We buy studio equipment by tender for a group of public broadcasters and music colleges. Engineers lose time walking from the control room to shift microphones in front of loudspeakers, so we need a motorised microphone positioning mount that fits between a stand and a microphone clip.

1. **Quantity and price.** 500 a year for three years. Production cost of 260 euros or less each, with tooling spread over the contract.
2. **Reach.** Move the microphone 160 mm from side to side and 140 mm toward or away from the source, and turn it through 360 degrees.
3. **Motion.** Cross the full width in 4 s and make a full turn in 12 s. Steps no coarser than 0.5 mm and 0.5 degree. Return to a stored position within 1 mm and 1 degree, also after a power cut.
4. **Load.** Carry 2.2 kg with the mount level and the load centred on the clip's thread. On its side, either way round, or upside down, carry 0.9 kg with its centre up to 60 mm beyond the end of that thread and 50 mm off its axis.
5. **Fit.** Our stands have a male 5/8 inch, 27 threads per inch end with a lock ring. Our clips have the matching female thread. Both must lock at any heading.
6. **Size and mass.** The body, without flexible leads, within 400 x 400 x 160 mm. No more than 2.2 kg.
7. **Supply.** Our 12 V, 2.5 A adapters, with 5.5 x 2.1 mm plugs.
8. **Control.** Studio Wi-Fi, with a USB micro-B port for set-up. The port must survive 8 kV contact discharge to IEC 61000-4-2.
9. **Noise.** No more than 20 dB(A) at 0.5 m while it holds a position, as it stays in front of an open microphone.
10. **Repair.** Wearing parts must be sold by more than one supplier and be changeable with hand tools.

---

## What the loads ask for

Level, 2.2 kg is 22 N straight down, and the slides only overcome drag. The hard case for the drives is the mount on its side, when a slide lifts the microphone and everything above that slide. The turning axis then sees 0.9 kg x 9.81 x 0.05 m = 0.44 N m.

## Two slides and a turning stud

| Choice | Taken | Rejected, at the brief's limits |
|---|---|---|
| Reaching 140 x 160 mm | Two crossed slides | A two-link arm with its shoulder at the middle of one long edge reaches 161 mm. 0.9 kg there asks 1.4 N m before the arm's own weight, and 0.5 degree of gear play moves the tip 1.4 mm |
| Slide drive | Toothed belt, 40 mm a turn | A screw that holds itself has about 2 mm lead, so 40 mm/s takes 1,200 rpm; the belt takes 60 |
| Guide | V-slot extrusion with plastic wheels | A ball rail needs a beam to bolt to. The extrusion is beam, track and belt channel in one |
| Turning drive | Stepper with 5.18:1 planetary stage | A bare stepper at 1 A gives 0.21 N m and steps 1.8 degrees |
| Its place | Hanging beside the upper rail | Standing on the carriage, it puts the stud's tip at 181 mm, or 161 mm with the rails closer together |

The belt costs us self-holding: a tilted slide moves when power goes. I take the belt for speed, not price, as something else has to hold the slide.

## Fitting the pan motor between the rails

The 42.3 mm motor hangs with its axis 36 mm in front of the upper rail's centreline. A lead cover on its side passes the rail at 2.85 mm. The motor's end reaches 15.5 mm below that rail's underside, so a 20 mm riser separates the upper rail from the lower carriage and leaves 4.5 mm over the plate. The lower carriage's front bar holds its belt down; at the front stop the belt passes 1.8 mm under the motor.

The end plates' inner edges are 216.5 mm apart. The lower carriage is 74.5 mm long and travels 142 mm. The upper plate is 54 mm long where it meets the end plates and travels 162.5 mm. Its 96 mm wings pass in front of them; at full width there, they would leave only 120.5 mm.

## Wheels that hold in both directions

The payload hangs outside both wheelbases, so some wheels must pull down. V-wheels in side slots do that. The slot's 45 degree lips resist tipping across the rail on a lever of about 13 mm. With the stud 84 mm to the side and 36 mm ahead, the worst lower wheel therefore takes 22/4 x (1 + 36/23 + 84/13) = 50 N along its axle from the payload. Each wheel runs on two 625 bearings. Two wheels per carriage sit on eccentric spacers, which take up play.

The 20 x 20 mm rail has a second moment of about 6,800 mm⁴. With 22 N at 102 mm beyond the stand socket it bends 22 x 102³ / (3 x 69,000 x 6,800) = 0.02 mm. With the stud 84 mm to the side the rail also twists; that sag is still to be worked out.

## Force on each axis

A slide motor holds 0.28 N m at 1.19 A combined. At the drivers' 1 A that is 0.235 N m, or 37 N on the pulley's 6.37 mm radius. I count on less. Carriage masses are estimates: 0.53 kg above the upper slide, and 0.65 kg more above the lower.

| Axis | Needed on its side | Available running / holding |
|---|---|---|
| Lower slide | 2.08 kg x 9.81 + 3 N drag = 23 N | 28 / 33 N |
| Upper slide | 1.43 kg x 9.81 + 3 N drag = 17 N | 28 / 33 N |
| Turn | 0.44 N m | 0.8 / 0.9 N m |

Rated speeds are 50 mm/s and 36 degrees/s. A full motor step is 0.2 mm or 0.35 degree. Each slide finds home on a microswitch and the stud on a Hall switch, so positions can be recovered after a power cut.

## Pieces and processes at 500 a year

| Piece | Material | Process |
|---|---|---|
| Rails, riser | 6063-T6 aluminium | One extrusion, sawn and drilled |
| Motor, idler and carriage plates, sensor bracket | 6061-T6, 2.28 mm | Laser-cut flat, no bends |
| Stud, lock ring | 6061-T6 | Turned |
| Stand socket | 6061-T6 | Milled |
| Box halves | ABS | Injection moulded |
| Board | FR4 | Etched and assembled |

The 260 euro aim decides three things. Every plate is flat sheet of one thickness, and one motor plate serves both slides when turned over. Wheels, idlers and spacers are catalogue parts. The box has its side openings across the seam, so the two-plate tools for its halves need no slides; whether such plain tools pay over the contract's 1,500 boxes is part of the costing to come.

Also bought are two 34 mm long NEMA 17 motors, the geared motor, 20-tooth GT2 pulleys, 6 mm belts, switches and connectors.

## Belts and leads

Each belt returns inside the rail's top slot, 1.5 mm above its floor and 1.5 mm below its lips. Its ends loop round bars in the carriage plate and are tied back with cable ties. Pulling the idler plate outward sets the tension.

The board sits in a vented box under the lower rail's motor end, without a fan. Two 5 mm harnesses rise in free loops, one to the upper motor and one to the turning unit. Both are tied or clipped at each end. The board's headers have 2, 4, 6 and 7 ways, so their plugs can't be swapped. On the upper carriage the geared motor has a four-pole in-line plug of the small e-bike type and the Hall switch a three-way plug at its back; on one shared plug, they could only be changed as a set. A clamp array, specified but not drawn, is to protect the USB data lines ahead of their resistors.

## Building and repairing it

1. Build the end plates, carriages, stud and sensor as groups.
2. Join upper rail, riser and lower carriage upside down; two dowels set them square.
3. Fit socket and box lid to the lower rail, plug in the board in the open, then close the box.
4. Roll on each carriage, fit its end plates, then thread and tie its belt.
5. Plug in motors and switches, and tie the harnesses.

An end plate comes off with two screws, which frees the carriage once its belt is untied. Wheels come off their M5 axles.

## Check against the brief

Release waits for the slide brakes and the other changes asked for below.

| Need | Verdict |
|---|---|
| Cost | Not costed; parts, work and tooling over 1,500 mounts have to be added up before release. Stock extrusion, flat plates, catalogue wheels and the simple moulds serve it; the brakes work against it |
| Reach | Met: 141 and 161.5 mm from switch to far stop, 360 degrees |
| Speed | Met by calculation: 3.2 s and 10 s at rated speed, plus short ramps. To be tested under load |
| Steps | Met: 0.2 mm, 0.35 degree |
| Return to position | To be tested; gearbox play counts, so its maker's figure has to be set against the 1 degree |
| Load | Missed when power goes: an upright slide then runs down, until it has its brake. The turn may swing too. With power, drive forces met by calculation, before the upper motor's brake adds its weight to the lower slide's load; that sum is to be redone. Drag, sag and the gearbox's bearings under axial and side load to be tested |
| Threads | Sizes met, with a lock ring at each end and a clamp screw at the stand; their hold on a tilted mount to be tested |
| Size, mass | Size met: 361 x 361 x 142 mm. The harness loops stand higher. Mass open until the brakes are chosen: 1.9 kg without them |
| Supply | Plug met. Current open until the brakes are chosen: about 1.7 A of 2.5 A without them |
| Wi-Fi, USB | A Wi-Fi controller and a USB socket are specified for the board but not drawn; their working and the discharge are to be tested |
| Noise | To be tested; the drivers keep switching while they hold |
| Repair | Missed for the geared motor and the Hall switch: each can be changed alone, but both still need a second supplier, and another maker's geared motor has to be tried for fit. Met for wheels, bearings, belts and slide motors, which have common sizes. Second suppliers for idlers and home switches have yet to be named |

Weak spots, none of them closed yet:

- There is no brake. An upright slide must be driven to its low end before it is unplugged. A power cut can still run 2 kg down onto a hand, so each slide motor must get a spring-applied brake that current releases. Its torque has to be worked out, within the 0.3 kg and 0.8 A left, the lower slide's spare 5 N and the 260 euros. The turn has no brake either: work out whether its unpowered motor holds 0.44 N m through the gearbox; if not, it needs one too.
- There is no stop button; pulling the supply plug removes all drive and, until the brakes are in, lets an upright slide run down. Whether the buyer wants a button has to be asked.
- There are no encoders, so a stalled slide loses its count until it homes again. The controller must get a way to notice a stall.
- The turn has no hard stop. Only the controller keeps the microphone's cable from winding up. The Hall switch shows only the home heading, not the turns, so homing after a power cut can add one; the controller must store which side of home the stud is on.
- On its side, 0.9 kg can hang 151 + 50 = 201 mm from the stand's axis and twist the stand thread with 1.8 N m. The mount's own weight adds to it. At worst, with the microphone at the front and toward the upper motor, the parts' masses and the 0.9 kg add up to about 160 kg mm sideways and 185 kg mm forward of that axis, or 245 together. The 50 mm adds 45, so the whole twist is 9.81 x 0.29 = 2.8 N m. The stand's hand-tightened lock ring alone could slip and let the mount swing round, so a brass-tipped M5 screw in the socket's side grips the stand's thread at any heading. Tightened to 2.5 N m, it presses with 2.5 / (0.2 x 0.005) = 2,500 N. With friction of 0.15 at its tip and at the wall opposite, that holds 2 x 0.15 x 2,500 x 0.0079 = 5.9 N m. The socket is 28 mm wide to give the screw 6 mm of thread; at the rail's width it would have 2. The screw takes a 2.5 mm key at each set-up, and its hold is to be tested.

design.py (build123d, millimetres) builds the pieces and their assembly, and ends with product, the parts list, where each made piece names the folder of its shop programs. Its other words: bodies: what moves as one, the first standing still; joins: how the copies of a body hold; joints: a tree, each at 0 in the pose drawn; stops: copies that meet at the end of a range; couples: gears, screws, belts and cables; followers: pushed along until they touch; cables: drawn only; order: each copy with the way it comes from, and how far; show: about six seconds of the product at work; stands: false if it is held, hung or bolted down; mounted: what a wall, door or bench holds; bends: pressed aside as the other moves; carries: the load of its use; yearly: how many are made in a year; spec: the ratings, loads, sizes and flows of such a product; drives: what moves each axis; tools: tool points with their payload. Part 1 of 2:

FILE: design.py
"""Two crossed belt slides and a geared pan axis that carry a microphone."""
import math

from build123d import *


# Along each slide, u runs from the rail's middle toward its motor, v toward its end plates and w upward.

# ---- Rails: 20 x 20 V-slot
RAIL = 20
RAIL_LENGTH = 290
RISER_LENGTH = 96
RAIL_CORNER = 1.5
CORE_HOLE = 4.2
SLOT_MOUTH = 9.2
SLOT_NECK = 6.2
SLOT_LIP = 1.8
SLOT_WIDTH = 11
SLOT_DEPTH = 6.25
RAIL_WEB = 1.5
FACE = RAIL / 2
SLOT_FLOOR = 2 * (FACE - SLOT_DEPTH) - RAIL_WEB * math.sqrt(2)
SLOT_SHOULDER = SLOT_DEPTH - (SLOT_WIDTH - SLOT_FLOOR) / 2
RISER_SCREW_X = 30  # 18 of web on each side of a screw bear its 2000 N with about 105 MPa
RISER_WASHER_D, RISER_WASHER = 15, 2  # it spans the slot's mouth
DOWEL_X, DOWEL_D, DOWEL_LENGTH = 42, 4, 30  # two dowels set lower plate, riser and upper rail square
DOWEL_TIGHT, DOWEL_SLIP = 3.98, 4.1  # in the riser; in plate and rail

# ---- Sheet and holes
SHEET = 2.28  # 0.090 inch
CORNER = 3
M2_CLEAR = 2.4
M3_CLEAR = 3.4
M5_CLEAR = 5.5
M5_CLOSE = 5.1
ECCENTRIC_HOLE = 7.2

# ---- Wheels and idlers, each on two 625 bearings
BEARING_BORE, BEARING_D, BEARING_WIDTH = 5, 16, 5
RACE_D, BEARING_PLAY = 8.5, 0.02
SEAL_D, SEAL_RECESS = 14, 0.3
SHIM = 1  # between the two bearings
STACK = 2 * BEARING_WIDTH + SHIM
SEAT_LEAD = 0.3
WHEEL_D, WHEEL_WIDTH, WHEEL_TREAD = 24, 10.2, 5.6
WHEEL_PRELOAD = 0.05  # the eccentrics press the wheels on; their give is drawn as an overlap
WHEEL_ROW = FACE + WHEEL_D / 2 - (SLOT_MOUTH - WHEEL_TREAD) / 2 - WHEEL_PRELOAD
SPACER_D, SPACER_BORE = 8, 5.1
WHEEL_SPACER, SHORT_SPACER = 6, 3
ECCENTRIC_HEX, ECCENTRIC_COLLAR_D, ECCENTRIC_COLLAR, THROW = 8, 7, 2, 0.5
IDLER_D, IDLER_TREAD_D, IDLER_WIDTH, IDLER_GROOVE, IDLER_EDGE = 22, 17.6, 10.2, 7, 0.7
IDLER_WASHER_D, IDLER_WASHER = 20, 1.5
IDLER_U, IDLER_W = -163.5, 15.5  # idler and pulley hold the belt's return run 1.5 over the slot's floor and 1.5 under its lips

# ---- Carriage plates
DECK_UNDER = STACK / 2 + WHEEL_SPACER
DECK = DECK_UNDER + SHEET
LOWER_HALF_WIDTH, LOWER_HALF_LENGTH = 31.5, 35.5
ARM_REACH, ARM_WIDTH = 49, 22
LOWER_WHEEL_Y = 23
TOP_HALF_LENGTH, TOP_BACK = 27, 32
WING_REACH, WING_BACK, WING_FRONT = 48, -10, -32.5
FRONT_WHEEL_X, REAR_WHEEL_X = 35.5, 14.5
TONGUE_BEVEL, TONGUE_BLEND = 4.5, 6
PAN_OFFSET = 36
BELT_SLOT, BELT_SLOT_LENGTH, BELT_BAR = 2.4, 9, 5
TIE_HOLE, TIE_PITCH, TOP_TIE_Y = 3.8, 8, 25
NOSE_REACH, NOSE_WIDTH, HOLD_DOWN_BAR = 39, 30, 4  # the lower plate's front bar holds its belt down under the pan motor
WINDOW_WIDTH, FRONT_BAR_Y = 15, 19  # behind that bar, the belt's front end is tied in a window
LEAD_COVER_WIDTH, LEAD_COVER_WALL, LEAD_NOTCH_PLAY = 7, 0.5, 0.3
RIBBON = 1.2  # the thickness of cores that lie side by side

# ---- End plates
RAIL_SCREWS_U = (118, 138)
MOTOR_U, MOTOR_W = 165.5, 12
MOTOR_PLATE_START, MOTOR_PLATE_END, MOTOR_PLATE_TOP = 108.5, 186.5, 32
STOP_U, STOP_TOP = 105.5, 15  # a nose behind the rail stops the carriage 1.1 before the switch's lever bottoms
EAR_FOOT_U, EAR_PEAK_U, EAR_PEAK_W, EAR_SLANT = 161, 167.5, 46.5, 40
EAR_SLOT_AT, EAR_SLOT_LENGTH, EAR_SLOT = (172, 37), 12, 3
PILOT_HOLE = 23
TIE_U, TIE_W, TIE_SLOT_LENGTH = 135.5, 22.5, 9.5
IDLER_PLATE_START, IDLER_PLATE_STEP, IDLER_PLATE_END = -111, -138, -174
IDLER_PLATE_LOW, IDLER_PLATE_TOP = 15, 26

# ---- NEMA 17 motors
MOTOR = 42.3
MOTOR_HOLES = 31
PILOT_D, PILOT = 22, 2
CAP_BEVEL, MOTOR_CAP = 4.2, 9
STATOR, STATOR_D = 42, 50.5
SLIDE_MOTOR_LENGTH, PAN_MOTOR_LENGTH = 34, 32
MOTOR_THREAD = 4.5
SHAFT_D, SHAFT_LENGTH, SHAFT_FLAT = 5, 22, 0.5
ROTOR_D = 22
OUTLET, OUTLET_WIDTH, OUTLET_HEIGHT = 2, 10, 7  # the pan motor's
MOTOR_WAYS, MOTOR_SOCKET_SUNK = 6, 2

# ---- GT2 belt drive
BELT_PITCH, BELT_WIDTH, BELT_BACK, BELT_TOOTH = 2, 6, 0.63, 0.75
TOOTH_R = 0.52
PULLEY_TEETH = 20
PULLEY_TIP_D = PULLEY_TEETH * BELT_PITCH / math.pi - 0.51
PULLEY_D, PULLEY_FACE, PULLEY_HUB, PULLEY_FLANGE = 16, 7, 6, 1.2
PULLEY_SCREW_V = (PULLEY_FACE + PULLEY_HUB) / 2
BELT_BEND = 1.5
BELT_LAP, BELT_TIES = (9, 27), (12.5, 17.5)  # from where a run leaves its bar: the start and end of the tail's lap, and the two ties
FRONT_LAP, FRONT_TIES = (3, 11.5), (5.5, 9.5)
TIE_WIDTH, TIE_THICK, TIE_HEAD = 2.5, 1, 3.6

# ---- Home switches
SWITCH_U, SWITCH_W, SWITCH_HOLES = 115.5, 21, 9.5
SWITCH_LENGTH, SWITCH_HEIGHT, SWITCH_THICK = 19.8, 10.6, 6.4
SWITCH_PLUG = 7
BLADE, BLADE_PITCH = (4, 0.5, 2.8), 8
LEVER_PIVOT = (-7.6, 7.5)
LEVER_LENGTH, LEVER_WIDTH, LEVER_THICK, LEVER_REST = 16.5, 4, 0.3, 11
HOME_SHORT = 1  # the switch trips so far before the stop

# ---- Planetary gearbox and stud, heights from the motor's face
FLANGE, GEARBOX_D, RING_LENGTH, CAP_LENGTH = 5, 36, 16, 7.5
GEARBOX_FACE = FLANGE + RING_LENGTH + CAP_LENGTH
GEARBOX_HOLES, GEARBOX_SCREW_R, GEARBOX_NOTCH = 28, 15.3, 3.5
MODULE, SUN_TEETH, PLANET_TEETH, RING_TEETH, SUN_SHIFT = 0.5, 11, 17, 46, 0.56
PLANET_R = MODULE * (RING_TEETH - PLANET_TEETH) / 2
GEAR_Z, GEAR_WIDTH, PLANET_PIN, SUN_BORE = 5.5, 8, 4, 3
PAN_RATIO = 1 + RING_TEETH / SUN_TEETH
OUTPUT_D, OUTPUT_LENGTH, OUTPUT_FLAT = 8, 20, 1
OUTPUT_BEARING_D, OUTPUT_BEARING = 16, 4
OUTPUT_BEARINGS_Z = (FLANGE + RING_LENGTH, GEARBOX_FACE + PILOT - OUTPUT_BEARING)
MIC_THREAD, MIC_PITCH = 15.875, 0.941  # 5/8 inch, 27 threads an inch: microphone clips and stands
STUD_Z = GEARBOX_FACE + PILOT + 1
STUD_NECK_D, STUD_NECK = 13, 4
STUD_HUB_D, STUD_HUB = 23.5, 6
STUD_LENGTH = 22
STUD_RELIEF_D, STUD_RELIEF = 14.5, 1.5
STUD_BORE = GEARBOX_FACE + OUTPUT_LENGTH - STUD_Z
STUD_HOLES_Z = STUD_NECK + STUD_HUB / 2
MAGNET_D, MAGNET, MAGNET_POCKET = 3, 2, (3.1, 2.2)
RING_D, RING_HEIGHT, RING_EDGE = 30, 5, 0.5
RING_KNURL, HUB_KNURL, KNURL_DEPTH = 90, 72, 0.25
SENSOR_SCREW = GEARBOX_HOLES / 2 * math.sqrt(0.5)
SENSOR_Y, SENSOR_SIZE = 17.5, (13, 9, 8)
SENSOR_HOLES, SENSOR_HOLES_Y, SENSOR_THREAD = 6.5, 20, 5  # it is screwed on from below, beyond the gearbox's rim
HALL = (4, 1.5, 3)  # the element stands up at the sensor's front, level with the magnet
HALL_WAYS = 3
BRACKET_INNER, BRACKET_EAR, BRACKET_BACK = 11.2, 3.8, 23.5

# ---- Stand socket
SOCKET_LENGTH, SOCKET_WIDTH, SOCKET_HEIGHT, SOCKET_CORNER = 48, 28, 12, 6  # the lower wheels' nuts pass its sides at 1.5
CLAMP_D, CLAMP_LENGTH, CLAMP_KEY = 5, 8, 2.5  # at 2.5 N m this screw holds the stand's thread against 5.9 N m
SOCKET_MOUTH = 17.2  # the thread's lead-in
SOCKET_Y = 18  # toward the heavy end of the rail
SOCKET_SCREW_Y, SOCKET_SEAT, SOCKET_COUNTERBORE = 16, 6.5, 11.11

# ---- Electronics box, about its own middle at the seam
BOX_WIDTH, BOX_LENGTH, BOX_HALF, BOX_WALL = 54, 106, 12.5, 2.2
BOX_DRAFT, BOX_CORNER, BOX_EDGE, BOX_COVE = 3, 3.5, 1.5, 0.6
BOX_X, BOX_Y = 18, 127
BOX_PAD_SIZE, BOX_PAD_X, BOX_PAD, BOX_SCREWS_Y = (16, 14), -16.8, 3, (-32, 8)  # the pads bear on both lands of the rail
PAD_POCKET_SIZE, PAD_POCKET_X, PAD_SEAT = (12.4, 10.4), -17, 3
LIP, LIP_HEIGHT, LIP_PLAY = 1, 1.5, 0.1
KEY_WIDTH, KEY_THICK, KEY_HEIGHT, KEY_DRAFT = 12, 2.1, 6, 1.5  # turned round, the bottom stops on it 4.4 short of the seam
VENT_PITCH, VENT_COUNT, VENT_WIDTH, VENT_LENGTH = 9, 10, 1.6, 13
VENTS_Y = [(k - (VENT_COUNT - 1) / 2) * VENT_PITCH for k in range(VENT_COUNT)]
BUTTON_Y, BUTTON_HOLE = VENTS_Y[5], 4.2
BUTTON_D, BUTTON_AXIS, BUTTON_REACH = 3.5, 4, 5.85  # PTS645 V: its plunger, the height of its axis, and its tip from its pins
BUTTON_BODY, BUTTON_FACE, BUTTON_PINS = (3.45, 7.5, 7.3), 2.6, 4.5
BOSS_X, BOSS_Y, BOSS_D, BOSS_RECESS = 19, 45, 6, 4.5
BOSS_PILOT, BOSS_HOLE = 2.4, 13.5
BOARD_SCREWS = [(BOSS_X, -36.5), (-BOSS_X, 36.5)]
USB_Y, USB_AXIS, USB_PORT = -27, 1.3, (11.5, 8.8)  # for a USB micro-B plug's body, 10.6 x 8.5 at most
LAMP_X, LAMP_D, PIPE_D = 14.5, 3, 3.06
PIPE_BODY_D, PIPE_ARCH, PIPE_PLAY = 4.4, (2, 4.4, 1.4), 0.1
JACK_Y, JACK_PORT, JACK_AXIS = 30, (11.5, 11.5), 6.5  # the plug's body passes the wall
JACK_PINS, JACK_PIN_HOLE = ((13.7, 0), (7.7, 0), (10.7, 4.7)), 1.6  # back from its mouth, and sideways
EXIT_X, EXIT_Y, EXIT_SIZE, EXIT_PITCH = 15, -4.5, (12, 19), 6
PH_PITCH, PH_THICK, PH_HEIGHT, PH_FLOOR, PH_MATED = 2, 4.5, 6, 1.5, 8  # JST PH
# Ways, x, y and turn of each header; no two have the same number of ways
HEADERS = {"switch": (2, 9.4, 1.5, 90), "motor": (4, 17.8, 1.5, 0), "pan": (7, 15, 10, 0), "side": (6, 15, 18.5, 0)}
BOARD_WIDTH, BOARD_LENGTH, BOARD, BOARD_CORNER, BOARD_HOLE = 47.5, 99, 1.6, 2, 3.2
BOARD_Z = -BUTTON_AXIS - BOARD  # the button's plunger lies on the seam
HARNESS_D = 5
TAB_SIZE, TAB_Y = (HARNESS_D, SHEET, 6), EXIT_Y - EXIT_PITCH - (HARNESS_D + SHEET) / 2  # the side harness is tied to it
CLIP_W, CLIP_WIDTH, CLIP_BAND = -13, 10, 0.5
COUPLER_D, COUPLER_HALF, COUPLER_BOOT, COUPLER_RISE = 7, 7.5, 6, 10  # the pan unit's plug and socket; they rise from their tie, in degrees
COUPLER_SPIGOT_D, COUPLER_SPIGOT, COUPLER_FLAT = 5, 5, 0.5

# ---- Heights and the pose
LOWER_Z = 2 * BOX_HALF + BOX_PAD + FACE
UPPER_Z = LOWER_Z + DECK + RAIL + FACE
PAN_Z = UPPER_Z + DECK_UNDER - FLANGE
CROSS_Y = 3

BELOW = (Align.CENTER, Align.CENTER, Align.MAX)
ABOVE = (Align.CENTER, Align.CENTER, Align.MIN)


def corners_at(sketch, points):
    """The sketch's corners nearest to the given points."""
    return [sketch.vertices().sort_by_distance((*p, 0))[0] for p in points]


def both_sides(points):
    """An outline that is symmetric about Y, from its right half."""
    return [*points, *[(-x, y) for x, y in reversed(points)]]


# ---------------------------------------------------------------- rails and plates
def rail_section():
    slot = [(SLOT_FLOOR / 2, FACE - SLOT_DEPTH), (SLOT_WIDTH / 2, FACE - SLOT_SHOULDER), (SLOT_WIDTH / 2, FACE - SLOT_LIP), (SLOT_NECK / 2, FACE - SLOT_LIP),
            (SLOT_NECK / 2, FACE - (SLOT_MOUTH - SLOT_NECK) / 2), (SLOT_MOUTH / 2, FACE)]
    with BuildSketch() as section:
        RectangleRounded(RAIL, RAIL, RAIL_CORNER)
        Circle(CORE_HOLE / 2, mode=Mode.SUBTRACT)
        with PolarLocations(0, 4):
            Polygon(*both_sides(slot), align=None, mode=Mode.SUBTRACT)
    return section.sketch


def make_rail():
    """Both slides take the same rail; the upper one sits on the riser's dowels."""
    with BuildPart() as rail:
        extrude(Plane.YZ * rail_section(), RAIL_LENGTH / 2, both=True)
        with GridLocations(2 * DOWEL_X, 0, 2, 1):
            Cylinder(DOWEL_SLIP / 2, FACE, align=BELOW, mode=Mode.SUBTRACT)
    return rail.part


def make_riser():
    with BuildPart() as riser:
        extrude(Plane.YZ * rail_section(), RISER_LENGTH / 2, both=True)
        with GridLocations(2 * RISER_SCREW_X, 0, 2, 1):
            Hole(M5_CLEAR / 2)
        with GridLocations(2 * DOWEL_X, 0, 2, 1):
            Hole(DOWEL_TIGHT / 2)
    return riser.part


def make_motor_plate():
    """x is u and y is w. Turned over, it serves the other slide."""
    shoulder = (MOTOR_PLATE_END, EAR_PEAK_W - (MOTOR_PLATE_END - EAR_PEAK_U) * math.tan(math.radians(EAR_SLANT)))
    outline = [(STOP_U, -FACE), (MOTOR_PLATE_END, -FACE), shoulder, (EAR_PEAK_U, EAR_PEAK_W), (EAR_FOOT_U, MOTOR_PLATE_TOP), (MOTOR_PLATE_START, MOTOR_PLATE_TOP),
               (MOTOR_PLATE_START, STOP_TOP), (STOP_U, STOP_TOP)]
    with BuildPart() as plate:
        with BuildSketch() as blank:
            Polygon(*outline, align=None)
            for corner, radius in zip(outline, (2, 5, 9, 4.5, 9, 2, 1.5, 1)):
                fillet(corners_at(blank, [corner]), radius)
            with Locations((MOTOR_U, MOTOR_W)):
                Circle(PILOT_HOLE / 2, mode=Mode.SUBTRACT)
                with GridLocations(MOTOR_HOLES, MOTOR_HOLES, 2, 2):  # NEMA 17
                    Circle(M3_CLEAR / 2, mode=Mode.SUBTRACT)
            with Locations(*[(u, 0) for u in RAIL_SCREWS_U]):
                Circle(M5_CLOSE / 2, mode=Mode.SUBTRACT)
            with Locations((SWITCH_U, SWITCH_W)), GridLocations(0, SWITCH_HOLES, 1, 2):
                Circle(2 / 2, mode=Mode.SUBTRACT)  # M2
            with Locations((TIE_U, TIE_W)), GridLocations(TIE_PITCH, 0, 2, 1):
                SlotOverall(TIE_SLOT_LENGTH, TIE_HOLE, rotation=90, mode=Mode.SUBTRACT)
            with Locations(EAR_SLOT_AT):
                SlotOverall(EAR_SLOT_LENGTH, EAR_SLOT, rotation=-EAR_SLANT, mode=Mode.SUBTRACT)
        extrude(amount=SHEET / 2, both=True)
    return plate.part


def make_idler_plate():
    """Its inner edge stops the carriage; the step lets the pan motor pass over it."""
    with BuildPart() as plate:
        with BuildSketch() as blank:
            Polygon((IDLER_PLATE_END, -FACE), (IDLER_PLATE_START, -FACE), (IDLER_PLATE_START, IDLER_PLATE_LOW), (IDLER_PLATE_STEP, IDLER_PLATE_LOW),
                    (IDLER_PLATE_STEP, IDLER_PLATE_TOP), (IDLER_PLATE_END, IDLER_PLATE_TOP), align=None)
            fillet(blank.vertices(), CORNER)
            with Locations((IDLER_U, IDLER_W)):
                Circle(M5_CLOSE / 2, mode=Mode.SUBTRACT)
            with Locations(*[(-u, 0) for u in RAIL_SCREWS_U]):
                Circle(M5_CLOSE / 2, mode=Mode.SUBTRACT)
        extrude(amount=SHEET / 2, both=True)
    return plate.part


# Each carriage's wheels, about its middle: two on plain spacers, two on eccentrics
LOWER_PLAIN = [(WHEEL_ROW, -LOWER_WHEEL_Y), (WHEEL_ROW, LOWER_WHEEL_Y)]
LOWER_ECCENTRIC = [(-WHEEL_ROW, -LOWER_WHEEL_Y), (-WHEEL_ROW, LOWER_WHEEL_Y)]
TOP_PLAIN = [(-FRONT_WHEEL_X, -WHEEL_ROW), (FRONT_WHEEL_X, -WHEEL_ROW)]
TOP_ECCENTRIC = [(-REAR_WHEEL_X, WHEEL_ROW), (REAR_WHEEL_X, WHEEL_ROW)]


def make_lower_plate():
    with BuildPart() as plate:
        with BuildSketch() as blank:
            Rectangle(2 * LOWER_HALF_WIDTH, 2 * LOWER_HALF_LENGTH)
            Rectangle(2 * ARM_REACH, ARM_WIDTH)
            fillet(blank.vertices(), CORNER)
            with Locations((0, -NOSE_REACH)):
                RectangleRounded(NOSE_WIDTH, NOSE_REACH, 2, align=(Align.CENTER, Align.MIN))
            with Locations(*LOWER_PLAIN):
                Circle(M5_CLOSE / 2, mode=Mode.SUBTRACT)
            with Locations(*[(x, y + THROW) for x, y in LOWER_ECCENTRIC]):
                Circle(ECCENTRIC_HOLE / 2, mode=Mode.SUBTRACT)
            with GridLocations(2 * RISER_SCREW_X, 0, 2, 1):
                Circle(M5_CLEAR / 2, mode=Mode.SUBTRACT)
            with GridLocations(2 * DOWEL_X, 0, 2, 1):
                Circle(DOWEL_SLIP / 2, mode=Mode.SUBTRACT)
            with Locations((0, LOWER_HALF_LENGTH - BELT_BAR - BELT_SLOT / 2), (0, BELT_BAR + BELT_SLOT / 2 - FRONT_BAR_Y)):
                SlotOverall(BELT_SLOT_LENGTH, BELT_SLOT, mode=Mode.SUBTRACT)
            with Locations((0, -FRONT_BAR_Y)):
                RectangleRounded(WINDOW_WIDTH, NOSE_REACH - HOLD_DOWN_BAR - FRONT_BAR_Y, 1.5, align=(Align.CENTER, Align.MAX), mode=Mode.SUBTRACT)
        extrude(amount=SHEET / 2, both=True)
    return plate.part


def make_top_plate():
    tip = -PAN_OFFSET - MOTOR / 2
    half = [(MOTOR / 2 - TONGUE_BEVEL, tip), (MOTOR / 2, tip + TONGUE_BEVEL), (MOTOR / 2, WING_FRONT), (WING_REACH, WING_FRONT), (WING_REACH, WING_BACK),
            (TOP_HALF_LENGTH, WING_BACK), (TOP_HALF_LENGTH, TOP_BACK)]
    with BuildPart() as plate:
        with BuildSketch() as blank:
            Polygon(*both_sides(half), align=None)
            fillet(corners_at(blank, both_sides(half[2:3])), TONGUE_BLEND)
            fillet(corners_at(blank, both_sides(half[3:])), CORNER)
            with Locations((0, -PAN_OFFSET)):
                Circle(GEARBOX_D / 2 + 0.2, mode=Mode.SUBTRACT)
                RectangleRounded(LEAD_COVER_WIDTH + 2 * LEAD_NOTCH_PLAY, MOTOR / 2 + OUTLET + LEAD_NOTCH_PLAY, 0.5, align=(Align.CENTER, Align.MIN), mode=Mode.SUBTRACT)
                with GridLocations(MOTOR_HOLES, MOTOR_HOLES, 2, 2):  # NEMA 17
                    Circle(M3_CLEAR / 2, mode=Mode.SUBTRACT)
            with Locations(*TOP_PLAIN):
                Circle(M5_CLOSE / 2, mode=Mode.SUBTRACT)
            with Locations(*[(x + THROW, y) for x, y in TOP_ECCENTRIC]):
                Circle(ECCENTRIC_HOLE / 2, mode=Mode.SUBTRACT)
            with GridLocations(2 * (TOP_HALF_LENGTH - BELT_BAR) - BELT_SLOT, 0, 2, 1):
                SlotOverall(BELT_SLOT_LENGTH, BELT_SLOT, rotation=90, mode=Mode.SUBTRACT)
            with Locations((0, TOP_TIE_Y)), GridLocations(TIE_PITCH, 0, 2, 1):
                Circle(TIE_HOLE / 2, mode=Mode.SUBTRACT)
        extrude(amount=SHEET / 2, both=True)
    return plate.part


def make_sensor_bracket():
    """It lies on the gearbox's face, round the back of its pilot."""
    half = [(SENSOR_SCREW + BRACKET_EAR, SENSOR_SCREW - BRACKET_EAR), (SENSOR_SCREW + BRACKET_EAR, SENSOR_SCREW + BRACKET_EAR), (SENSOR_SIZE[0] / 2 + 1, BRACKET_BACK)]
    with BuildPart() as bracket:
        with BuildSketch() as blank:
            Polygon(*both_sides(half), align=None)
            fillet(blank.vertices(), 2)
            Circle(BRACKET_INNER, mode=Mode.SUBTRACT)
            with Locations((0, SENSOR_SCREW)), GridLocations(2 * SENSOR_SCREW, 0, 2, 1):
                Circle(M3_CLEAR / 2, mode=Mode.SUBTRACT)
            with Locations((0, SENSOR_HOLES_Y)), GridLocations(SENSOR_HOLES, 0, 2, 1):
                Circle(M2_CLEAR / 2, mode=Mode.SUBTRACT)
        extrude(amount=SHEET / 2, both=True)
    return bracket.part


# ---------------------------------------------------------------- turned and milled pieces
def make_stud():
    shoulder = STUD_NECK + STUD_HUB
    lead = (MIC_THREAD - STUD_RELIEF_D) / 2
    with BuildPart() as stud:
        with BuildSketch(Plane.XZ):
            Polygon((OUTPUT_D / 2 + SEAT_LEAD, 0), (STUD_NECK_D / 2, 0), (STUD_NECK_D / 2, STUD_NECK), (STUD_HUB_D / 2, STUD_NECK), (STUD_HUB_D / 2, shoulder),
                    (STUD_RELIEF_D / 2, shoulder), (STUD_RELIEF_D / 2, shoulder + STUD_RELIEF), (MIC_THREAD / 2, shoulder + STUD_RELIEF),
                    (MIC_THREAD / 2, STUD_LENGTH - lead), (MIC_THREAD / 2 - lead, STUD_LENGTH), (0, STUD_LENGTH), (0, STUD_BORE), (OUTPUT_D / 2, STUD_BORE),
                    (OUTPUT_D / 2, SEAT_LEAD), align=None)
        revolve()
        with BuildSketch(Plane.XY.offset(STUD_NECK)), PolarLocations(STUD_HUB_D / 2, HUB_KNURL):
            RegularPolygon(KNURL_DEPTH, 4)
        extrude(amount=STUD_HUB, mode=Mode.SUBTRACT)
        with Locations(Plane.YZ.offset(STUD_HUB_D / 2).location * Pos(0, STUD_HOLES_Z)):
            Cylinder(3 / 2, STUD_HUB_D / 2, align=BELOW, mode=Mode.SUBTRACT)  # M3 set screw, on the shaft's flat
        with Locations(Plane.XZ.offset(-STUD_HUB_D / 2).location * Pos(0, STUD_HOLES_Z)):
            Cylinder(MAGNET_POCKET[0] / 2, MAGNET_POCKET[1], align=ABOVE, mode=Mode.SUBTRACT)
    return stud.part


def make_lock_ring():
    with BuildPart() as ring:
        Cylinder(RING_D / 2, RING_HEIGHT, align=ABOVE)
        chamfer(ring.edges().filter_by(GeomType.CIRCLE), RING_EDGE)
        Hole(MIC_THREAD / 2)
        with BuildSketch(), PolarLocations(RING_D / 2, RING_KNURL):
            RegularPolygon(KNURL_DEPTH, 4)
        extrude(amount=RING_HEIGHT, mode=Mode.SUBTRACT)
    return ring.part


def make_stand_socket():
    """It screws onto a microphone stand's 5/8 inch - 27 thread, and the stand's lock ring jams against its face at any heading; z = 0 lies against the rail."""
    with BuildPart() as socket:
        with BuildSketch():
            RectangleRounded(SOCKET_LENGTH, SOCKET_WIDTH, SOCKET_CORNER)
        extrude(amount=SOCKET_HEIGHT)
        with Locations((0, 0, SOCKET_HEIGHT)):
            CounterSinkHole(MIC_THREAD / 2, SOCKET_MOUTH / 2, counter_sink_angle=90)
        with Locations((0, 0, SOCKET_HEIGHT)), GridLocations(2 * SOCKET_SCREW_Y, 0, 2, 1):
            CounterBoreHole(M5_CLEAR / 2, SOCKET_COUNTERBORE / 2, SOCKET_HEIGHT - SOCKET_SEAT)
        with Locations(Plane.XZ.offset(-SOCKET_WIDTH / 2).location * Pos(0, SOCKET_HEIGHT / 2)):
            Cylinder(CLAMP_D / 2, SOCKET_WIDTH / 2, align=ABOVE, mode=Mode.SUBTRACT)  # M5 clamp screw
    return socket.part


# ---------------------------------------------------------------- electronics box
def box_body(inset=0, height=None):
    """One half of the box, standing on its seam; with an inset, the room inside it."""
    with BuildPart() as body:
        with BuildSketch():
            RectangleRounded(BOX_WIDTH - 2 * inset, BOX_LENGTH - 2 * inset, BOX_CORNER - inset)
        extrude(amount=height or BOX_HALF - inset, taper=BOX_DRAFT)
        if not height:
            fillet(body.edges().group_by(Axis.Z)[-1], BOX_COVE if inset else BOX_EDGE)
    return body.part


def seam_window(width, low, high, draft, corner=0):
    """An opening across the seam, which narrows by draft on each side as it leaves it."""
    with BuildSketch() as window:
        Polygon(*both_sides([(width / 2 - draft, low), (width / 2, 0), (width / 2 - draft, high)]), align=None)
        if corner:
            fillet([v for v in window.vertices() if abs(v.Y) > 0.1], corner)
    return window.sketch


def box_openings():
    """Vents and the holes for button, USB plug and supply plug. All lie across the seam, so that the moulds need no slides."""
    with BuildPart() as openings:
        with BuildSketch(Plane.YZ.offset(-BOX_WIDTH / 2)):
            with Locations(*[(y, 0) for y in VENTS_Y if y != BUTTON_Y]):
                add(seam_window(VENT_WIDTH, -VENT_LENGTH / 2, VENT_LENGTH / 2, 0.1))
            with Locations((BUTTON_Y, 0)):
                Circle(BUTTON_HOLE / 2)
        extrude(amount=BOX_WALL + 1, both=True)
        with BuildSketch(Plane.YZ.offset(BOX_WIDTH / 2)):
            for y, axis, (width, height), corner in ((USB_Y, USB_AXIS, USB_PORT, 1.2), (JACK_Y, JACK_AXIS, JACK_PORT, 3)):
                middle = BOARD_Z + BOARD + axis
                with Locations((y, 0)):
                    add(seam_window(width, middle - height / 2, middle + height / 2, 0.15, corner))
        extrude(amount=BOX_WALL + 1, both=True)
    return openings.part


def box_top_skin():
    with BuildPart() as skin:
        add(box_body())
        with BuildSketch(Plane.XY.offset(BOX_HALF)), Locations(*[(BOX_PAD_X, y) for y in BOX_SCREWS_Y]):
            RectangleRounded(*BOX_PAD_SIZE, 2)
        extrude(amount=BOX_PAD, taper=BOX_DRAFT)
    return skin.part


BOSSES = [(a * BOSS_X, b * BOSS_Y) for a in (-1, 1) for b in (-1, 1)]
KEY_Y = BOX_WALL - LIP - LIP_PLAY - BOX_LENGTH / 2


def make_box_top():
    ceiling = BOX_HALF - BOX_WALL
    with BuildPart() as top:
        add(box_top_skin())
        add(box_body(BOX_WALL), mode=Mode.SUBTRACT)
        add(box_body(BOX_WALL - LIP - LIP_PLAY, LIP_HEIGHT + LIP_PLAY), mode=Mode.SUBTRACT)
        with BuildSketch(), Locations((0, KEY_Y + LIP_PLAY)):
            Rectangle(KEY_WIDTH + 0.4, 2 * KEY_THICK, align=(Align.CENTER, Align.MIN))
        extrude(amount=KEY_HEIGHT + 0.3, taper=KEY_DRAFT, mode=Mode.SUBTRACT)
        add(box_openings(), mode=Mode.SUBTRACT)
        with BuildSketch(Plane.XY.offset(ceiling)), Locations(*[(PAD_POCKET_X, y) for y in BOX_SCREWS_Y]):
            RectangleRounded(*PAD_POCKET_SIZE, 1)
        extrude(amount=BOX_WALL + BOX_PAD - PAD_SEAT, taper=BOX_DRAFT, mode=Mode.SUBTRACT)
        with BuildSketch(Plane.XY.offset(BOARD_Z + BOARD)), Locations(*BOSSES, *BOARD_SCREWS):
            Circle(BOSS_D / 2)
        extrude(amount=ceiling - BOARD_Z - BOARD, taper=-1)
        with BuildSketch(Plane.XY.offset(BOARD_Z + BOARD)), Locations(*BOSSES, *BOARD_SCREWS):
            Circle(BOSS_PILOT / 2)
        extrude(amount=BOSS_HOLE, taper=0.6, mode=Mode.SUBTRACT)
        with Locations(*[(-BOX_X, y) for y in BOX_SCREWS_Y]):
            Hole(M5_CLEAR / 2)
        with Locations((LAMP_X, USB_Y)):
            Hole(LAMP_D / 2)
        with BuildSketch(Plane.XY.offset(BOX_HALF)), Locations((EXIT_X, EXIT_Y)):
            RectangleRounded(*EXIT_SIZE, 2)
        extrude(amount=-BOX_WALL, taper=-BOX_DRAFT, mode=Mode.SUBTRACT)
        with BuildSketch(Plane.XY.offset(BOX_HALF)), Locations((EXIT_X, TAB_Y)):
            Rectangle(*TAB_SIZE[:2])
        extrude(amount=-BOX_WALL - TAB_SIZE[2], taper=0.6)
    return top.part


def box_bottom_skin():
    with BuildPart() as skin:
        add(mirror(box_body(), Plane.XY, mode=Mode.PRIVATE))
        with BuildSketch(Plane.XY.offset(-BOX_HALF)), Locations(*BOSSES):
            Circle(BOSS_D / 2 + 0.1)
        extrude(amount=BOSS_RECESS, taper=1, mode=Mode.SUBTRACT)
    return skin.part


def make_box_bottom():
    floor = BOX_WALL - BOX_HALF
    with BuildPart() as bottom:
        add(box_bottom_skin())
        add(mirror(box_body(BOX_WALL), Plane.XY, mode=Mode.PRIVATE), mode=Mode.SUBTRACT)
        add(box_body(BOX_WALL - LIP, LIP_HEIGHT))
        with BuildSketch():
            RectangleRounded(BOX_WIDTH - 2 * BOX_WALL, BOX_LENGTH - 2 * BOX_WALL, BOX_CORNER - BOX_WALL)
        extrude(amount=LIP_HEIGHT, mode=Mode.SUBTRACT)
        with BuildSketch(Plane.XY.offset(floor)), Locations((0, KEY_Y)):
            Rectangle(KEY_WIDTH, KEY_THICK, align=(Align.CENTER, Align.MIN))
        extrude(amount=KEY_HEIGHT - floor, taper=KEY_DRAFT)
        with Locations((0, 0, floor)), Locations(*BOSSES):
            Cone(BOSS_D / 2 + 1.7, BOSS_D / 2 + 1.4, BOARD_Z - floor, align=ABOVE)
        add(box_bottom_skin() + Box(BOX_WIDTH, BOX_LENGTH, KEY_HEIGHT + 1, align=ABOVE, mode=Mode.PRIVATE), mode=Mode.INTERSECT)
        with Locations(*BOSSES):
            Hole(M3_CLEAR / 2)
        add(box_openings(), mode=Mode.SUBTRACT)
        for x, y, width in ((BOX_WIDTH / 2, JACK_Y, JACK_PORT[0]), (BOX_WIDTH / 2, USB_Y, USB_PORT[0]), (-BOX_WIDTH / 2, 0, VENT_COUNT * VENT_PITCH)):
            with Locations((x, y, 0)):
                Box(2 * BOX_WALL + 2, width, LIP_HEIGHT, align=ABOVE, mode=Mode.SUBTRACT)
    return bottom.part


def make_board():
    with BuildPart() as board:
        with BuildSketch():
            RectangleRounded(BOARD_WIDTH, BOARD_LENGTH, BOARD_CORNER)
            with Locations(*BOSSES, *BOARD_SCREWS):
                Circle(BOARD_HOLE / 2, mode=Mode.SUBTRACT)
            with Locations(*[(BOARD_WIDTH / 2 - back, JACK_Y + side) for back, side in JACK_PINS]):
                Circle(JACK_PIN_HOLE / 2, mode=Mode.SUBTRACT)
        extrude(amount=BOARD)
    return board.part


# ---------------------------------------------------------------- bought: wheels, idlers and spacers of the V-slot system
def tube(outside, bore, length):
    with BuildPart() as part:
        Cylinder(outside / 2, length, align=ABOVE)
        Hole(bore / 2)
    return part.part


def seats(width):
    """Half the bore of a wheel: a seat for a bearing, up to the rib between the two."""
    return [(BEARING_D / 2 + SEAT_LEAD, width / 2), (BEARING_D / 2, width / 2 - SEAT_LEAD), (BEARING_D / 2, SHIM / 2), (SEAL_D / 2, SHIM / 2)]


def both_faces(points):
    return [*points, *[(r, -z) for r, z in reversed(points)]]


def make_v_wheel():
    with BuildPart() as wheel:
        with BuildSketch(Plane.XZ):
            Polygon(*both_faces([(WHEEL_D / 2, WHEEL_TREAD / 2), ((WHEEL_D - WHEEL_WIDTH + WHEEL_TREAD) / 2, WHEEL_WIDTH / 2), *seats(WHEEL_WIDTH)]), align=None)
        revolve()
    return wheel.part


def make_idler():
    with BuildPart() as idler:
        with BuildSketch(Plane.XZ) as section:
            Polygon(*both_faces([(IDLER_TREAD_D / 2, IDLER_GROOVE / 2), (IDLER_D / 2, IDLER_GROOVE / 2), (IDLER_D / 2, IDLER_WIDTH / 2), *seats(IDLER_WIDTH)]), align=None)
            fillet(section.vertices().group_by(Axis.X)[-1], IDLER_EDGE)
        revolve()
    return idler.part


def make_hub():
    """The inner rings of a wheel's two bearings, and the shim between them."""
    with BuildPart() as hub:
        Cylinder(RACE_D / 2, STACK)
        Hole(BEARING_BORE / 2)
    return hub.part


def make_seals():
    with BuildPart() as seals:
        Cylinder(SEAL_D / 2, STACK - 2 * SEAL_RECESS)
        Hole((RACE_D + BEARING_PLAY) / 2)
    return seals.part


def make_outer_ring():
    return tube(BEARING_D, SEAL_D, BEARING_WIDTH)


def make_eccentric():
    """Its collar turns in the plate and carries the axle toward the rail; the axle's nut then locks it."""
    with BuildPart() as spacer:
        with BuildSketch():
            RegularPolygon(ECCENTRIC_HEX / 2, 6, major_radius=False)
        extrude(amount=WHEEL_SPACER)
        with Locations((0, 0, WHEEL_SPACER)):
            Cylinder(ECCENTRIC_COLLAR_D / 2, ECCENTRIC_COLLAR, align=ABOVE)
        with Locations((-THROW, 0)):
            Hole(SPACER_BORE / 2)
    return spacer.part


# ---------------------------------------------------------------- bought: motors and gearbox
def motor_square(bevel):
    with BuildSketch() as square:
        Rectangle(MOTOR, MOTOR)
        chamfer(square.vertices(), bevel)
    return square.sketch


def motor_case(length):
    """Face at z = 0, shaft toward +z: two caps with their bearings round a stator of eight poles."""
    with BuildPart() as case:
        with BuildSketch():
            Rectangle(STATOR, STATOR)
            Circle(STATOR_D / 2, mode=Mode.INTERSECT)
        extrude(amount=-length)
        for z in (0, MOTOR_CAP - length):
            extrude(Pos(0, 0, z) * motor_square(CAP_BEVEL), -MOTOR_CAP)
        Cylinder(PILOT_D / 2, PILOT, align=ABOVE)
        with BuildSketch(Plane.XY.offset(-5)):
            Circle(MOTOR / 2 - 3)
            with PolarLocations(MOTOR / 4, 8):
                Rectangle(MOTOR / 2, 6, mode=Mode.SUBTRACT)
            Circle(ROTOR_D / 2 + 0.15)
        extrude(amount=10 - length, mode=Mode.SUBTRACT)
        Hole(SHAFT_D / 2 + 0.02)
        with GridLocations(MOTOR_HOLES, MOTOR_HOLES, 2, 2):
            Cylinder(3 / 2, MOTOR_THREAD, align=BELOW, mode=Mode.SUBTRACT)
        with Locations((0, 0, -length)):
            Cylinder(4.5, 1, align=ABOVE, mode=Mode.SUBTRACT)
            with GridLocations(MOTOR_HOLES, MOTOR_HOLES, 2, 2):
                Cylinder(3, 1, align=ABOVE, mode=Mode.SUBTRACT)
    return case.part


def motor_rotor(length, shaft):
    with BuildPart() as rotor:
        with Locations((0, 0, 1 - length)):
            Cylinder(SHAFT_D / 2, length - 1 + shaft, align=ABOVE)
        with Locations((0, 0, -length / 2)):
            Cylinder(ROTOR_D / 2, length - 2 * MOTOR_CAP)
            Cylinder(4, length - 10.1)
    return rotor.part


MOTOR_SOCKET = Plane((MOTOR / 2 - MOTOR_SOCKET_SUNK, 0, MOTOR_CAP / 2 - SLIDE_MOTOR_LENGTH), x_dir=(0, 1, 0), z_dir=(1, 0, 0)).location


def make_slide_motor():
    """Its rear cap has a JST PH socket toward +x."""
    with BuildPart() as motor:
        add(motor_case(SLIDE_MOTOR_LENGTH))
        with Locations(MOTOR_SOCKET):
            Box(MOTOR_WAYS * PH_PITCH + 1.9, PH_THICK, PH_HEIGHT, align=ABOVE, mode=Mode.SUBTRACT)
            add(make_header(MOTOR_WAYS))
    return motor.part


def make_slide_rotor():
    with BuildPart() as rotor:
        add(motor_rotor(SLIDE_MOTOR_LENGTH, SHAFT_LENGTH))
        with Locations((SHAFT_D / 2, 0, PILOT + 0.5)):
            Box(2 * SHAFT_FLAT, SHAFT_D, SHAFT_LENGTH, align=ABOVE, mode=Mode.SUBTRACT)
    return rotor.part


OUTLET_Z = (MOTOR_CAP + OUTLET_HEIGHT) / 2 - PAN_MOTOR_LENGTH
LEAD_COVER_LENGTH = FLANGE + SHEET + 0.5 - OUTLET_Z


def make_pan_motor():
    """Its four cores leave the top of the outlet at +x side by side, and lie flat on that face."""
    with BuildPart() as motor:
        add(motor_case(PAN_MOTOR_LENGTH))
        with Locations((MOTOR / 2, 0, OUTLET_Z)):
            Box(2 * OUTLET, OUTLET_WIDTH, OUTLET_HEIGHT, align=BELOW)
            Box(OUTLET - LEAD_COVER_WALL, LEAD_COVER_WIDTH - 2 * LEAD_COVER_WALL, 1, align=(Align.MIN, Align.CENTER, Align.MAX), mode=Mode.SUBTRACT)
    return motor.part


def make_lead_cover():
    """It is stuck to the pan motor over its cores, from the outlet up through the top plate, and passes the rail at 2.85."""
    with BuildPart() as cover:
        with BuildSketch():
            Rectangle(OUTLET, LEAD_COVER_WIDTH, align=(Align.MIN, Align.CENTER))
            Rectangle(OUTLET - LEAD_COVER_WALL, LEAD_COVER_WIDTH - 2 * LEAD_COVER_WALL, align=(Align.MIN, Align.CENTER), mode=Mode.SUBTRACT)
        extrude(amount=LEAD_COVER_LENGTH)
    return cover.part


def make_pan_rotor():
    with BuildPart() as rotor:
        add(motor_rotor(PAN_MOTOR_LENGTH, GEAR_Z))
        Cylinder(SUN_BORE / 2, GEAR_Z + GEAR_WIDTH, align=ABOVE)
    return rotor.part


def gear_outline(teeth, root, tip, shift=0, backlash=0.04):
    """Involute teeth of 20 degrees, the first one on +x."""
    pressure, pitch = math.radians(20), MODULE * teeth / 2
    base = pitch * math.cos(pressure)
    involute = lambda r: math.tan(a := math.acos(min(base / r, 1))) - a
    half = lambda r: (MODULE * (math.pi / 2 + 2 * shift * math.tan(pressure)) - backlash) / (2 * pitch) + involute(pitch) - involute(r)
    start = max(base, root + 0.1)
    flank = [root, *[start + (tip - start) * k / 3 for k in range(4)]]
    tooth = [(r, -half(r)) for r in flank] + [(r, half(r)) for r in reversed(flank)]
    with BuildSketch() as gear:
        Polygon(*[(r * math.cos(a + k * math.tau / teeth), r * math.sin(a + k * math.tau / teeth)) for k in range(teeth) for r, a in tooth], align=None)
    return gear.sketch


def make_sun_gear():
    with BuildPart() as sun:
        extrude(gear_outline(SUN_TEETH, 2.35, 3.5, SUN_SHIFT), GEAR_WIDTH)
        Hole(SUN_BORE / 2)
    return sun.part


def make_planet_gear():
    with BuildPart() as planet:
        extrude(gear_outline(PLANET_TEETH, 3.6, 4.75), GEAR_WIDTH)
        Hole(PLANET_PIN / 2 + 0.02)
    return planet.part


def make_gearbox_flange():
    """It sits on the motor's pilot, and is clamped between the top plate and the motor."""
    with BuildPart() as flange:
        extrude(motor_square(CAP_BEVEL), FLANGE)
        Cylinder(PILOT_D / 2, PILOT, align=ABOVE, mode=Mode.SUBTRACT)
        Hole(4)
        with GridLocations(MOTOR_HOLES, MOTOR_HOLES, 2, 2):  # NEMA 17
            Hole(M3_CLEAR / 2)  # the screws pass on into the motor
        with PolarLocations(GEARBOX_SCREW_R, 4):
            Hole(2.5 / 2)
    return flange.part


def make_gearbox_ring():
    with BuildPart() as ring:
        Cylinder(GEARBOX_D / 2, RING_LENGTH, align=ABOVE)
        extrude(gear_outline(RING_TEETH, 11.15, 12.12, backlash=-0.04), RING_LENGTH, mode=Mode.SUBTRACT)
        with PolarLocations(GEARBOX_SCREW_R, 4):
            Hole(2.7 / 2)
    return ring.part


def make_gearbox_cap():
    with BuildPart() as cap:
        Cylinder(GEARBOX_D / 2, CAP_LENGTH, align=ABOVE)
        Cylinder(PILOT_D / 2, CAP_LENGTH + PILOT, align=ABOVE)
        Hole(OUTPUT_BEARING_D / 2)
        with Locations((0, 0, CAP_LENGTH)), PolarLocations(GEARBOX_HOLES / 2, 4, 45):
            Cylinder(3 / 2, 6, align=BELOW, mode=Mode.SUBTRACT)
        with BuildSketch(Plane.XY.offset(CAP_LENGTH)), PolarLocations(GEARBOX_SCREW_R + 2.5, 4):
            SlotCenterToCenter(5, 5.2)
        extrude(amount=-GEARBOX_NOTCH, mode=Mode.SUBTRACT)
        with PolarLocations(GEARBOX_SCREW_R, 4):
            Hole(2.7 / 2)
    return cap.part


def make_output_bearing():
    return tube(OUTPUT_BEARING_D, OUTPUT_D, OUTPUT_BEARING)


def make_carrier():
    """The planets' carrier and the output shaft, from the motor's face."""
    web, shoulder = GEAR_Z + GEAR_WIDTH + 0.1, OUTPUT_BEARINGS_Z[0]
    with BuildPart() as carrier:
        with Locations((0, 0, web)):
            Cylinder(10.5, 4, align=ABOVE)
            Cylinder(5, shoulder - web - 0.05, align=ABOVE)
            Cylinder(OUTPUT_D / 2 - 0.015, GEARBOX_FACE + OUTPUT_LENGTH - web, align=ABOVE)
            with PolarLocations(PLANET_R, 3):
                Cylinder(PLANET_PIN / 2, GEAR_WIDTH + 0.4, align=BELOW)
        with Locations((0, 0, GEARBOX_FACE + PILOT + 0.05)):
            Cylinder(5.5, 0.8, align=ABOVE)  # the circlip
        with Locations((OUTPUT_D / 2, 0, STUD_Z + 2)):
            Box(2 * OUTPUT_FLAT, OUTPUT_D, OUTPUT_LENGTH, align=ABOVE, mode=Mode.SUBTRACT)
    return carrier.part


# ---------------------------------------------------------------- bought: belt drive
def make_pulley():
    """GT2, 20 teeth; the belt's middle is at z = 0 and the hub toward +z."""
    with BuildPart() as pulley:
        with BuildSketch():
            Circle(PULLEY_TIP_D / 2)
            with PolarLocations(PULLEY_TIP_D / 2 - 0.2, PULLEY_TEETH):
                Circle(0.6, mode=Mode.SUBTRACT)
        extrude(amount=PULLEY_FACE / 2, both=True)
        with Locations((0, 0, PULLEY_FACE / 2)):
            Cylinder(PULLEY_D / 2, PULLEY_HUB, align=ABOVE)
        with Locations((0, 0, -PULLEY_FACE / 2)):
            Cylinder(PULLEY_D / 2, PULLEY_FLANGE, align=BELOW)
        Hole(SHAFT_D / 2 + 0.01)
        with Locations(Location((0, 0, PULLEY_SCREW_V), (0, 90, 0)), Location((0, 0, PULLEY_SCREW_V), (-90, 0, 0))):
            Cylinder(3 / 2, PULLEY_D / 2, align=ABOVE, mode=Mode.SUBTRACT)
    return pulley.part


def tangent(a, ra, b, rb):
    """The straight run from circle a to circle b; a radius is positive where the belt turns left round it."""
    along = Vector(b) - Vector(a)
    left = along.normalized().rotate(Axis.Z, 90 + math.degrees(math.asin((ra - rb) / along.length)))
    return Vector(a) - left * ra, Vector(b) - left * rb


def teeth_along(start, end, side=1):
    """The middles of a straight run's teeth, one pitch apart, on the left (1) or right (-1) of the way from start to end."""
    start, end = Vector(start), Vector(end)
    way = (end - start).normalized()
    rise = way.rotate(Axis.Z, 90 * side) * (BELT_TOOTH - TOOTH_R)
    return [start + way * (BELT_PITCH * (k + 0.5)) + rise for k in range(int((end - start).length / BELT_PITCH))]


def belt_runs(wraps, grow=0):
    """The straight runs between (centre, radius) wraps, at the roots of the teeth or grow outside them."""
    return [tangent(a, ra + grow, b, rb + grow) for (a, ra), (b, rb) in zip(wraps, wraps[1:])]


def belt(wraps, teeth):
    """A taut length of belt from its first wrap to its last."""
    land, back = belt_runs(wraps), belt_runs(wraps, BELT_BACK)
    with BuildPart() as band:
        with BuildSketch():
            with BuildLine():
                for runs in (land, back):
                    for run in runs:
                        Line(*run)
                    for (a, b), (c, _) in zip(runs, runs[1:]):
                        TangentArc(b, c, tangent=b - a)
                Line(land[0][0], back[0][0])
                Line(land[-1][1], back[-1][1])
            make_face()
            with Locations(*teeth):
                Circle(TOOTH_R)
        extrude(amount=BELT_WIDTH / 2, both=True)
    return band.part


IDLER_WRAP = (Vector(IDLER_U, IDLER_W), IDLER_TREAD_D / 2 + BELT_TOOTH)
PULLEY_WRAP = (Vector(MOTOR_U, MOTOR_W), PULLEY_TIP_D / 2)


class BeltEnd:
    """A belt's way from pulley (way 1) or idler (-1) over a bar of its carriage into the slot behind it; x runs outward from the carriage's middle, y is w."""

    def __init__(self, carriage, way, bar, hold_down=(), lap=BELT_LAP, ties=BELT_TIES):
        self.carriage, self.way, self.bar, self.lap, self.ties = carriage, way, bar, lap, ties
        centre, radius = PULLEY_WRAP if way > 0 else IDLER_WRAP
        wraps = [(Vector(way * (centre.X - carriage), centre.Y), radius), *[(Vector(x, DECK_UNDER), -BELT_BACK - 0.05) for x in hold_down],
                 *[(Vector(bar, DECK), BELT_TOOTH)] * bool(hold_down), (Vector(bar - BELT_BAR, DECK), BELT_TOOTH)]
        runs = belt_runs(wraps)
        outer, self.start = runs[len(hold_down)]
        self.along = (outer - self.start).normalized()
        outer, inner = runs[-1]
        over_bar = (inner + (outer - inner).normalized() * 2 * BELT_PITCH, 0)
        self.wraps, self.loop = [*wraps[:-1], over_bar], [over_bar, wraps[-1]]

    def beneath(self, distance, depth):
        """A point under the roots of the run that the tail is tied to."""
        return self.start + self.along * distance + self.along.rotate(Axis.Z, -90) * depth

    def on_rail(self, point):
        return Vector(self.carriage + self.way * point.X, point.Y)


FRONT_END = BeltEnd(CROSS_Y, -1, FRONT_BAR_Y, (NOSE_REACH, NOSE_REACH - HOLD_DOWN_BAR), FRONT_LAP, FRONT_TIES)
REAR_END = BeltEnd(CROSS_Y, 1, LOWER_HALF_LENGTH)
LEFT_END, RIGHT_END = BeltEnd(0, -1, TOP_HALF_LENGTH), BeltEnd(0, 1, TOP_HALF_LENGTH)

def make_belt(idler_end, pulley_end):
    """x is u and y is w. An open belt: from one bar of the carriage round the idler, back through the rail's top slot, round the pulley to the other bar."""
    first, second = ([(end.on_rail(centre), radius) for centre, radius in end.wraps] for end in (idler_end, pulley_end))
    (idler, idler_r), (pulley, pulley_r), root = IDLER_WRAP, PULLEY_WRAP, BELT_TOOTH - TOOTH_R
    teeth = [*[end.on_rail(p) for end in (idler_end, pulley_end) for a, b in belt_runs(end.wraps) for p in teeth_along(b, a, -1)],
             *teeth_along(*tangent(*IDLER_WRAP, *PULLEY_WRAP)),
             *[pulley + Vector(pulley_r - root, 0).rotate(Axis.Z, k * 360 / PULLEY_TEETH) for k in range(-4, 5)],
             *[idler - Vector(idler_r - root, 0).rotate(Axis.Z, math.degrees(k * BELT_PITCH / idler_r)) for k in range(-7, 8)]]
    return belt([*reversed(first), *second], teeth)


def make_belt_end(end):
    """The same belt from the bar on: it goes down through the slot, comes back under the bar, and its teeth lock into those of its own run."""
    wraps = [*end.loop, (Vector(end.bar - BELT_BAR, DECK_UNDER), BELT_TOOTH), (Vector(end.bar, DECK_UNDER), BELT_TOOTH),
             (end.beneath(end.lap[0], BELT_TOOTH + BELT_BEND), -BELT_BEND), (end.beneath(end.lap[1], BELT_TOOTH), 0)]
    return belt(wraps, [p for run in belt_runs(wraps) for p in teeth_along(*run)])


def cable_tie(width, height):
    """A loop round a bundle that is width by height, with its head toward -x."""
    with BuildPart() as tie:
        with BuildSketch():
            RectangleRounded(width + 2 * TIE_THICK, height + 2 * TIE_THICK, TIE_THICK)
            Rectangle(width, height, mode=Mode.SUBTRACT)
        extrude(amount=TIE_WIDTH / 2, both=True)
        with Locations((-(width + TIE_HEAD) / 2, (height + TIE_THICK) / 2)):
            Box(TIE_HEAD, TIE_HEAD, TIE_HEAD)
    return tie.part


def make_belt_tie():
    return cable_tie(BELT_WIDTH, 2 * BELT_BACK + BELT_TOOTH)


def make_harness_tie():
    return cable_tie(HARNESS_D, HARNESS_D + SHEET)


def make_harness_clip():
    """A lined P-clip, about its screw: it lies on z = 0, and its loop runs along x, toward -y."""
    with BuildPart() as clip:
        with BuildSketch(Plane.YZ):
            Polygon((CLIP_W, 0), (CLIP_WIDTH / 2, 0), (CLIP_WIDTH / 2, 2 * CLIP_BAND), (CLIP_W, 2 * CLIP_BAND), align=None)
            with Locations((CLIP_W, HARNESS_D / 2 + 1)):
                Circle(HARNESS_D / 2 + 1)
                Circle(HARNESS_D / 2, mode=Mode.SUBTRACT)
        extrude(amount=CLIP_WIDTH / 2, both=True)
        Hole(5.3 / 2)
    return clip.part


# ---------------------------------------------------------------- bought: switches, plugs and fasteners
SWITCH_BASE = MOTOR_PLATE_START - SWITCH_U + SWITCH_HEIGHT
OUTWARD = (Align.MIN, Align.CENTER, Align.CENTER)


def make_switch():
    """About the middle of its two holes; x is u and y is w. Its three blades stand toward +x."""
    with BuildPart() as switch:
        with Locations((SWITCH_BASE - SWITCH_HEIGHT, 0)):
            Box(SWITCH_HEIGHT, SWITCH_LENGTH, SWITCH_THICK, align=OUTWARD)
        with Locations((SWITCH_BASE, 0)), GridLocations(0, BLADE_PITCH, 1, 3):
            Box(*BLADE, align=OUTWARD)
        with GridLocations(0, SWITCH_HOLES, 1, 2):
            Hole(M2_CLEAR / 2)
        with Locations(LEVER_PIVOT):
            Box(2.4, 3, SWITCH_THICK)
            Box(4, 4, LEVER_WIDTH + 0.2, mode=Mode.SUBTRACT)
            Cylinder(0.4, SWITCH_THICK)
    return switch.part


def make_switch_plug():
    with BuildPart() as plug:
        Box(SWITCH_PLUG, SWITCH_LENGTH, SWITCH_THICK, align=OUTWARD)
        fillet(plug.edges().filter_by(Axis.Z).group_by(Axis.X)[-1], 1)
        with GridLocations(0, BLADE_PITCH, 1, 3):
            Box(BLADE[0] + 0.5, BLADE[1] - 0.04, BLADE[2], align=OUTWARD, mode=Mode.SUBTRACT)
    return plug.part


def make_switch_lever():
    """It hangs from its pivot, and ends in a curl."""
    with BuildPart() as lever:
        with BuildSketch():
            Circle(0.8)
            with Locations((-0.8, 0)):
                Rectangle(LEVER_THICK, LEVER_LENGTH, align=(Align.MIN, Align.MAX))
            with Locations((-1.5, -LEVER_LENGTH)):
                Circle(1)
                Circle(1 - LEVER_THICK, mode=Mode.SUBTRACT)
            Circle(0.43, mode=Mode.SUBTRACT)
        extrude(amount=LEVER_WIDTH / 2, both=True)
    return lever.part


SENSOR_INSERTS = [(way * SENSOR_HOLES / 2, SENSOR_HOLES_Y - SENSOR_Y) for way in (-1, 1)]
HALL_SOCKET = Plane((0, SENSOR_SIZE[1] / 2, SENSOR_SIZE[2] / 2), x_dir=(1, 0, 0), z_dir=(0, 1, 0)).location


def make_hall_switch():
    with BuildPart() as sensor:
        Box(*SENSOR_SIZE, align=ABOVE)
        fillet(sensor.edges().filter_by_position(Axis.Z, 1, SENSOR_SIZE[2]), 1.5)
        with Locations((0, (HALL[1] - SENSOR_SIZE[1]) / 2, STUD_Z + STUD_HOLES_Z - GEARBOX_FACE - SHEET)):
            Box(*HALL)
        with Locations(HALL_SOCKET):
            add(make_header(HALL_WAYS))
        with Locations(*SENSOR_INSERTS):
            Cylinder(2 / 2, SENSOR_THREAD, align=ABOVE, mode=Mode.SUBTRACT)  # M2
    return sensor.part


def make_header(ways):
    length = ways * PH_PITCH
    with BuildPart() as header:  # JST PH
        Box(length + 1.9, PH_THICK, PH_HEIGHT, align=ABOVE)
        with Locations((0, 0, PH_FLOOR)):
            Box(length + 0.9, PH_THICK - 1, PH_HEIGHT, align=ABOVE, mode=Mode.SUBTRACT)
            with Locations((0, PH_THICK / 2 - 0.25)):
                Box(length - 2.5, 0.5, PH_HEIGHT, align=ABOVE, mode=Mode.SUBTRACT)
    return header.part


def make_plug(ways):
    length = ways * PH_PITCH
    with BuildPart() as plug:  # JST PH
        with Locations((0, 0, PH_FLOOR)):
            Box(length + 0.9, PH_THICK - 0.96, PH_MATED - PH_FLOOR, align=ABOVE)
            with Locations((0, PH_THICK / 2 - 0.5)):
                Box(length - 2.7, 1, PH_MATED - PH_FLOOR, align=ABOVE)
        with Locations((0, 0, PH_HEIGHT)):
            Box(length + 1.8, PH_THICK, PH_MATED - PH_HEIGHT, align=ABOVE)
    return plug.part


def coupler_spigot(diameter):
    with BuildSketch() as spigot:
        Circle(diameter / 2)
        with Locations((diameter / 2, 0)):
            Rectangle(2 * COUPLER_FLAT, diameter, mode=Mode.SUBTRACT)
    return spigot.sketch


def make_harness_coupler():
    """The pan harness's end, from its tie toward +z; a flat on its spigot keys it, and the Hall switch's cores leave its side."""
    with BuildPart() as coupler:
        with Locations((0, 0, -TIE_WIDTH)):
            Cylinder(HARNESS_D / 2, COUPLER_BOOT + TIE_WIDTH, align=ABOVE)
        with Locations((0, 0, COUPLER_BOOT)):
            Cylinder(COUPLER_D / 2, COUPLER_HALF, align=ABOVE)
        extrude(Pos(0, 0, COUPLER_BOOT + COUPLER_HALF) * coupler_spigot(COUPLER_SPIGOT_D + 0.06), COUPLER_SPIGOT)
    return coupler.part


def make_pan_coupler():
    """The pan motor's cores end in it."""
    with BuildPart() as coupler:
        Cylinder(COUPLER_D / 2, COUPLER_HALF, align=ABOVE)
        chamfer(coupler.edges().sort_by(Axis.Z)[-1], 1.2)
        extrude(coupler_spigot(COUPLER_SPIGOT_D), COUPLER_SPIGOT + 0.2, mode=Mode.SUBTRACT)
    return coupler.part
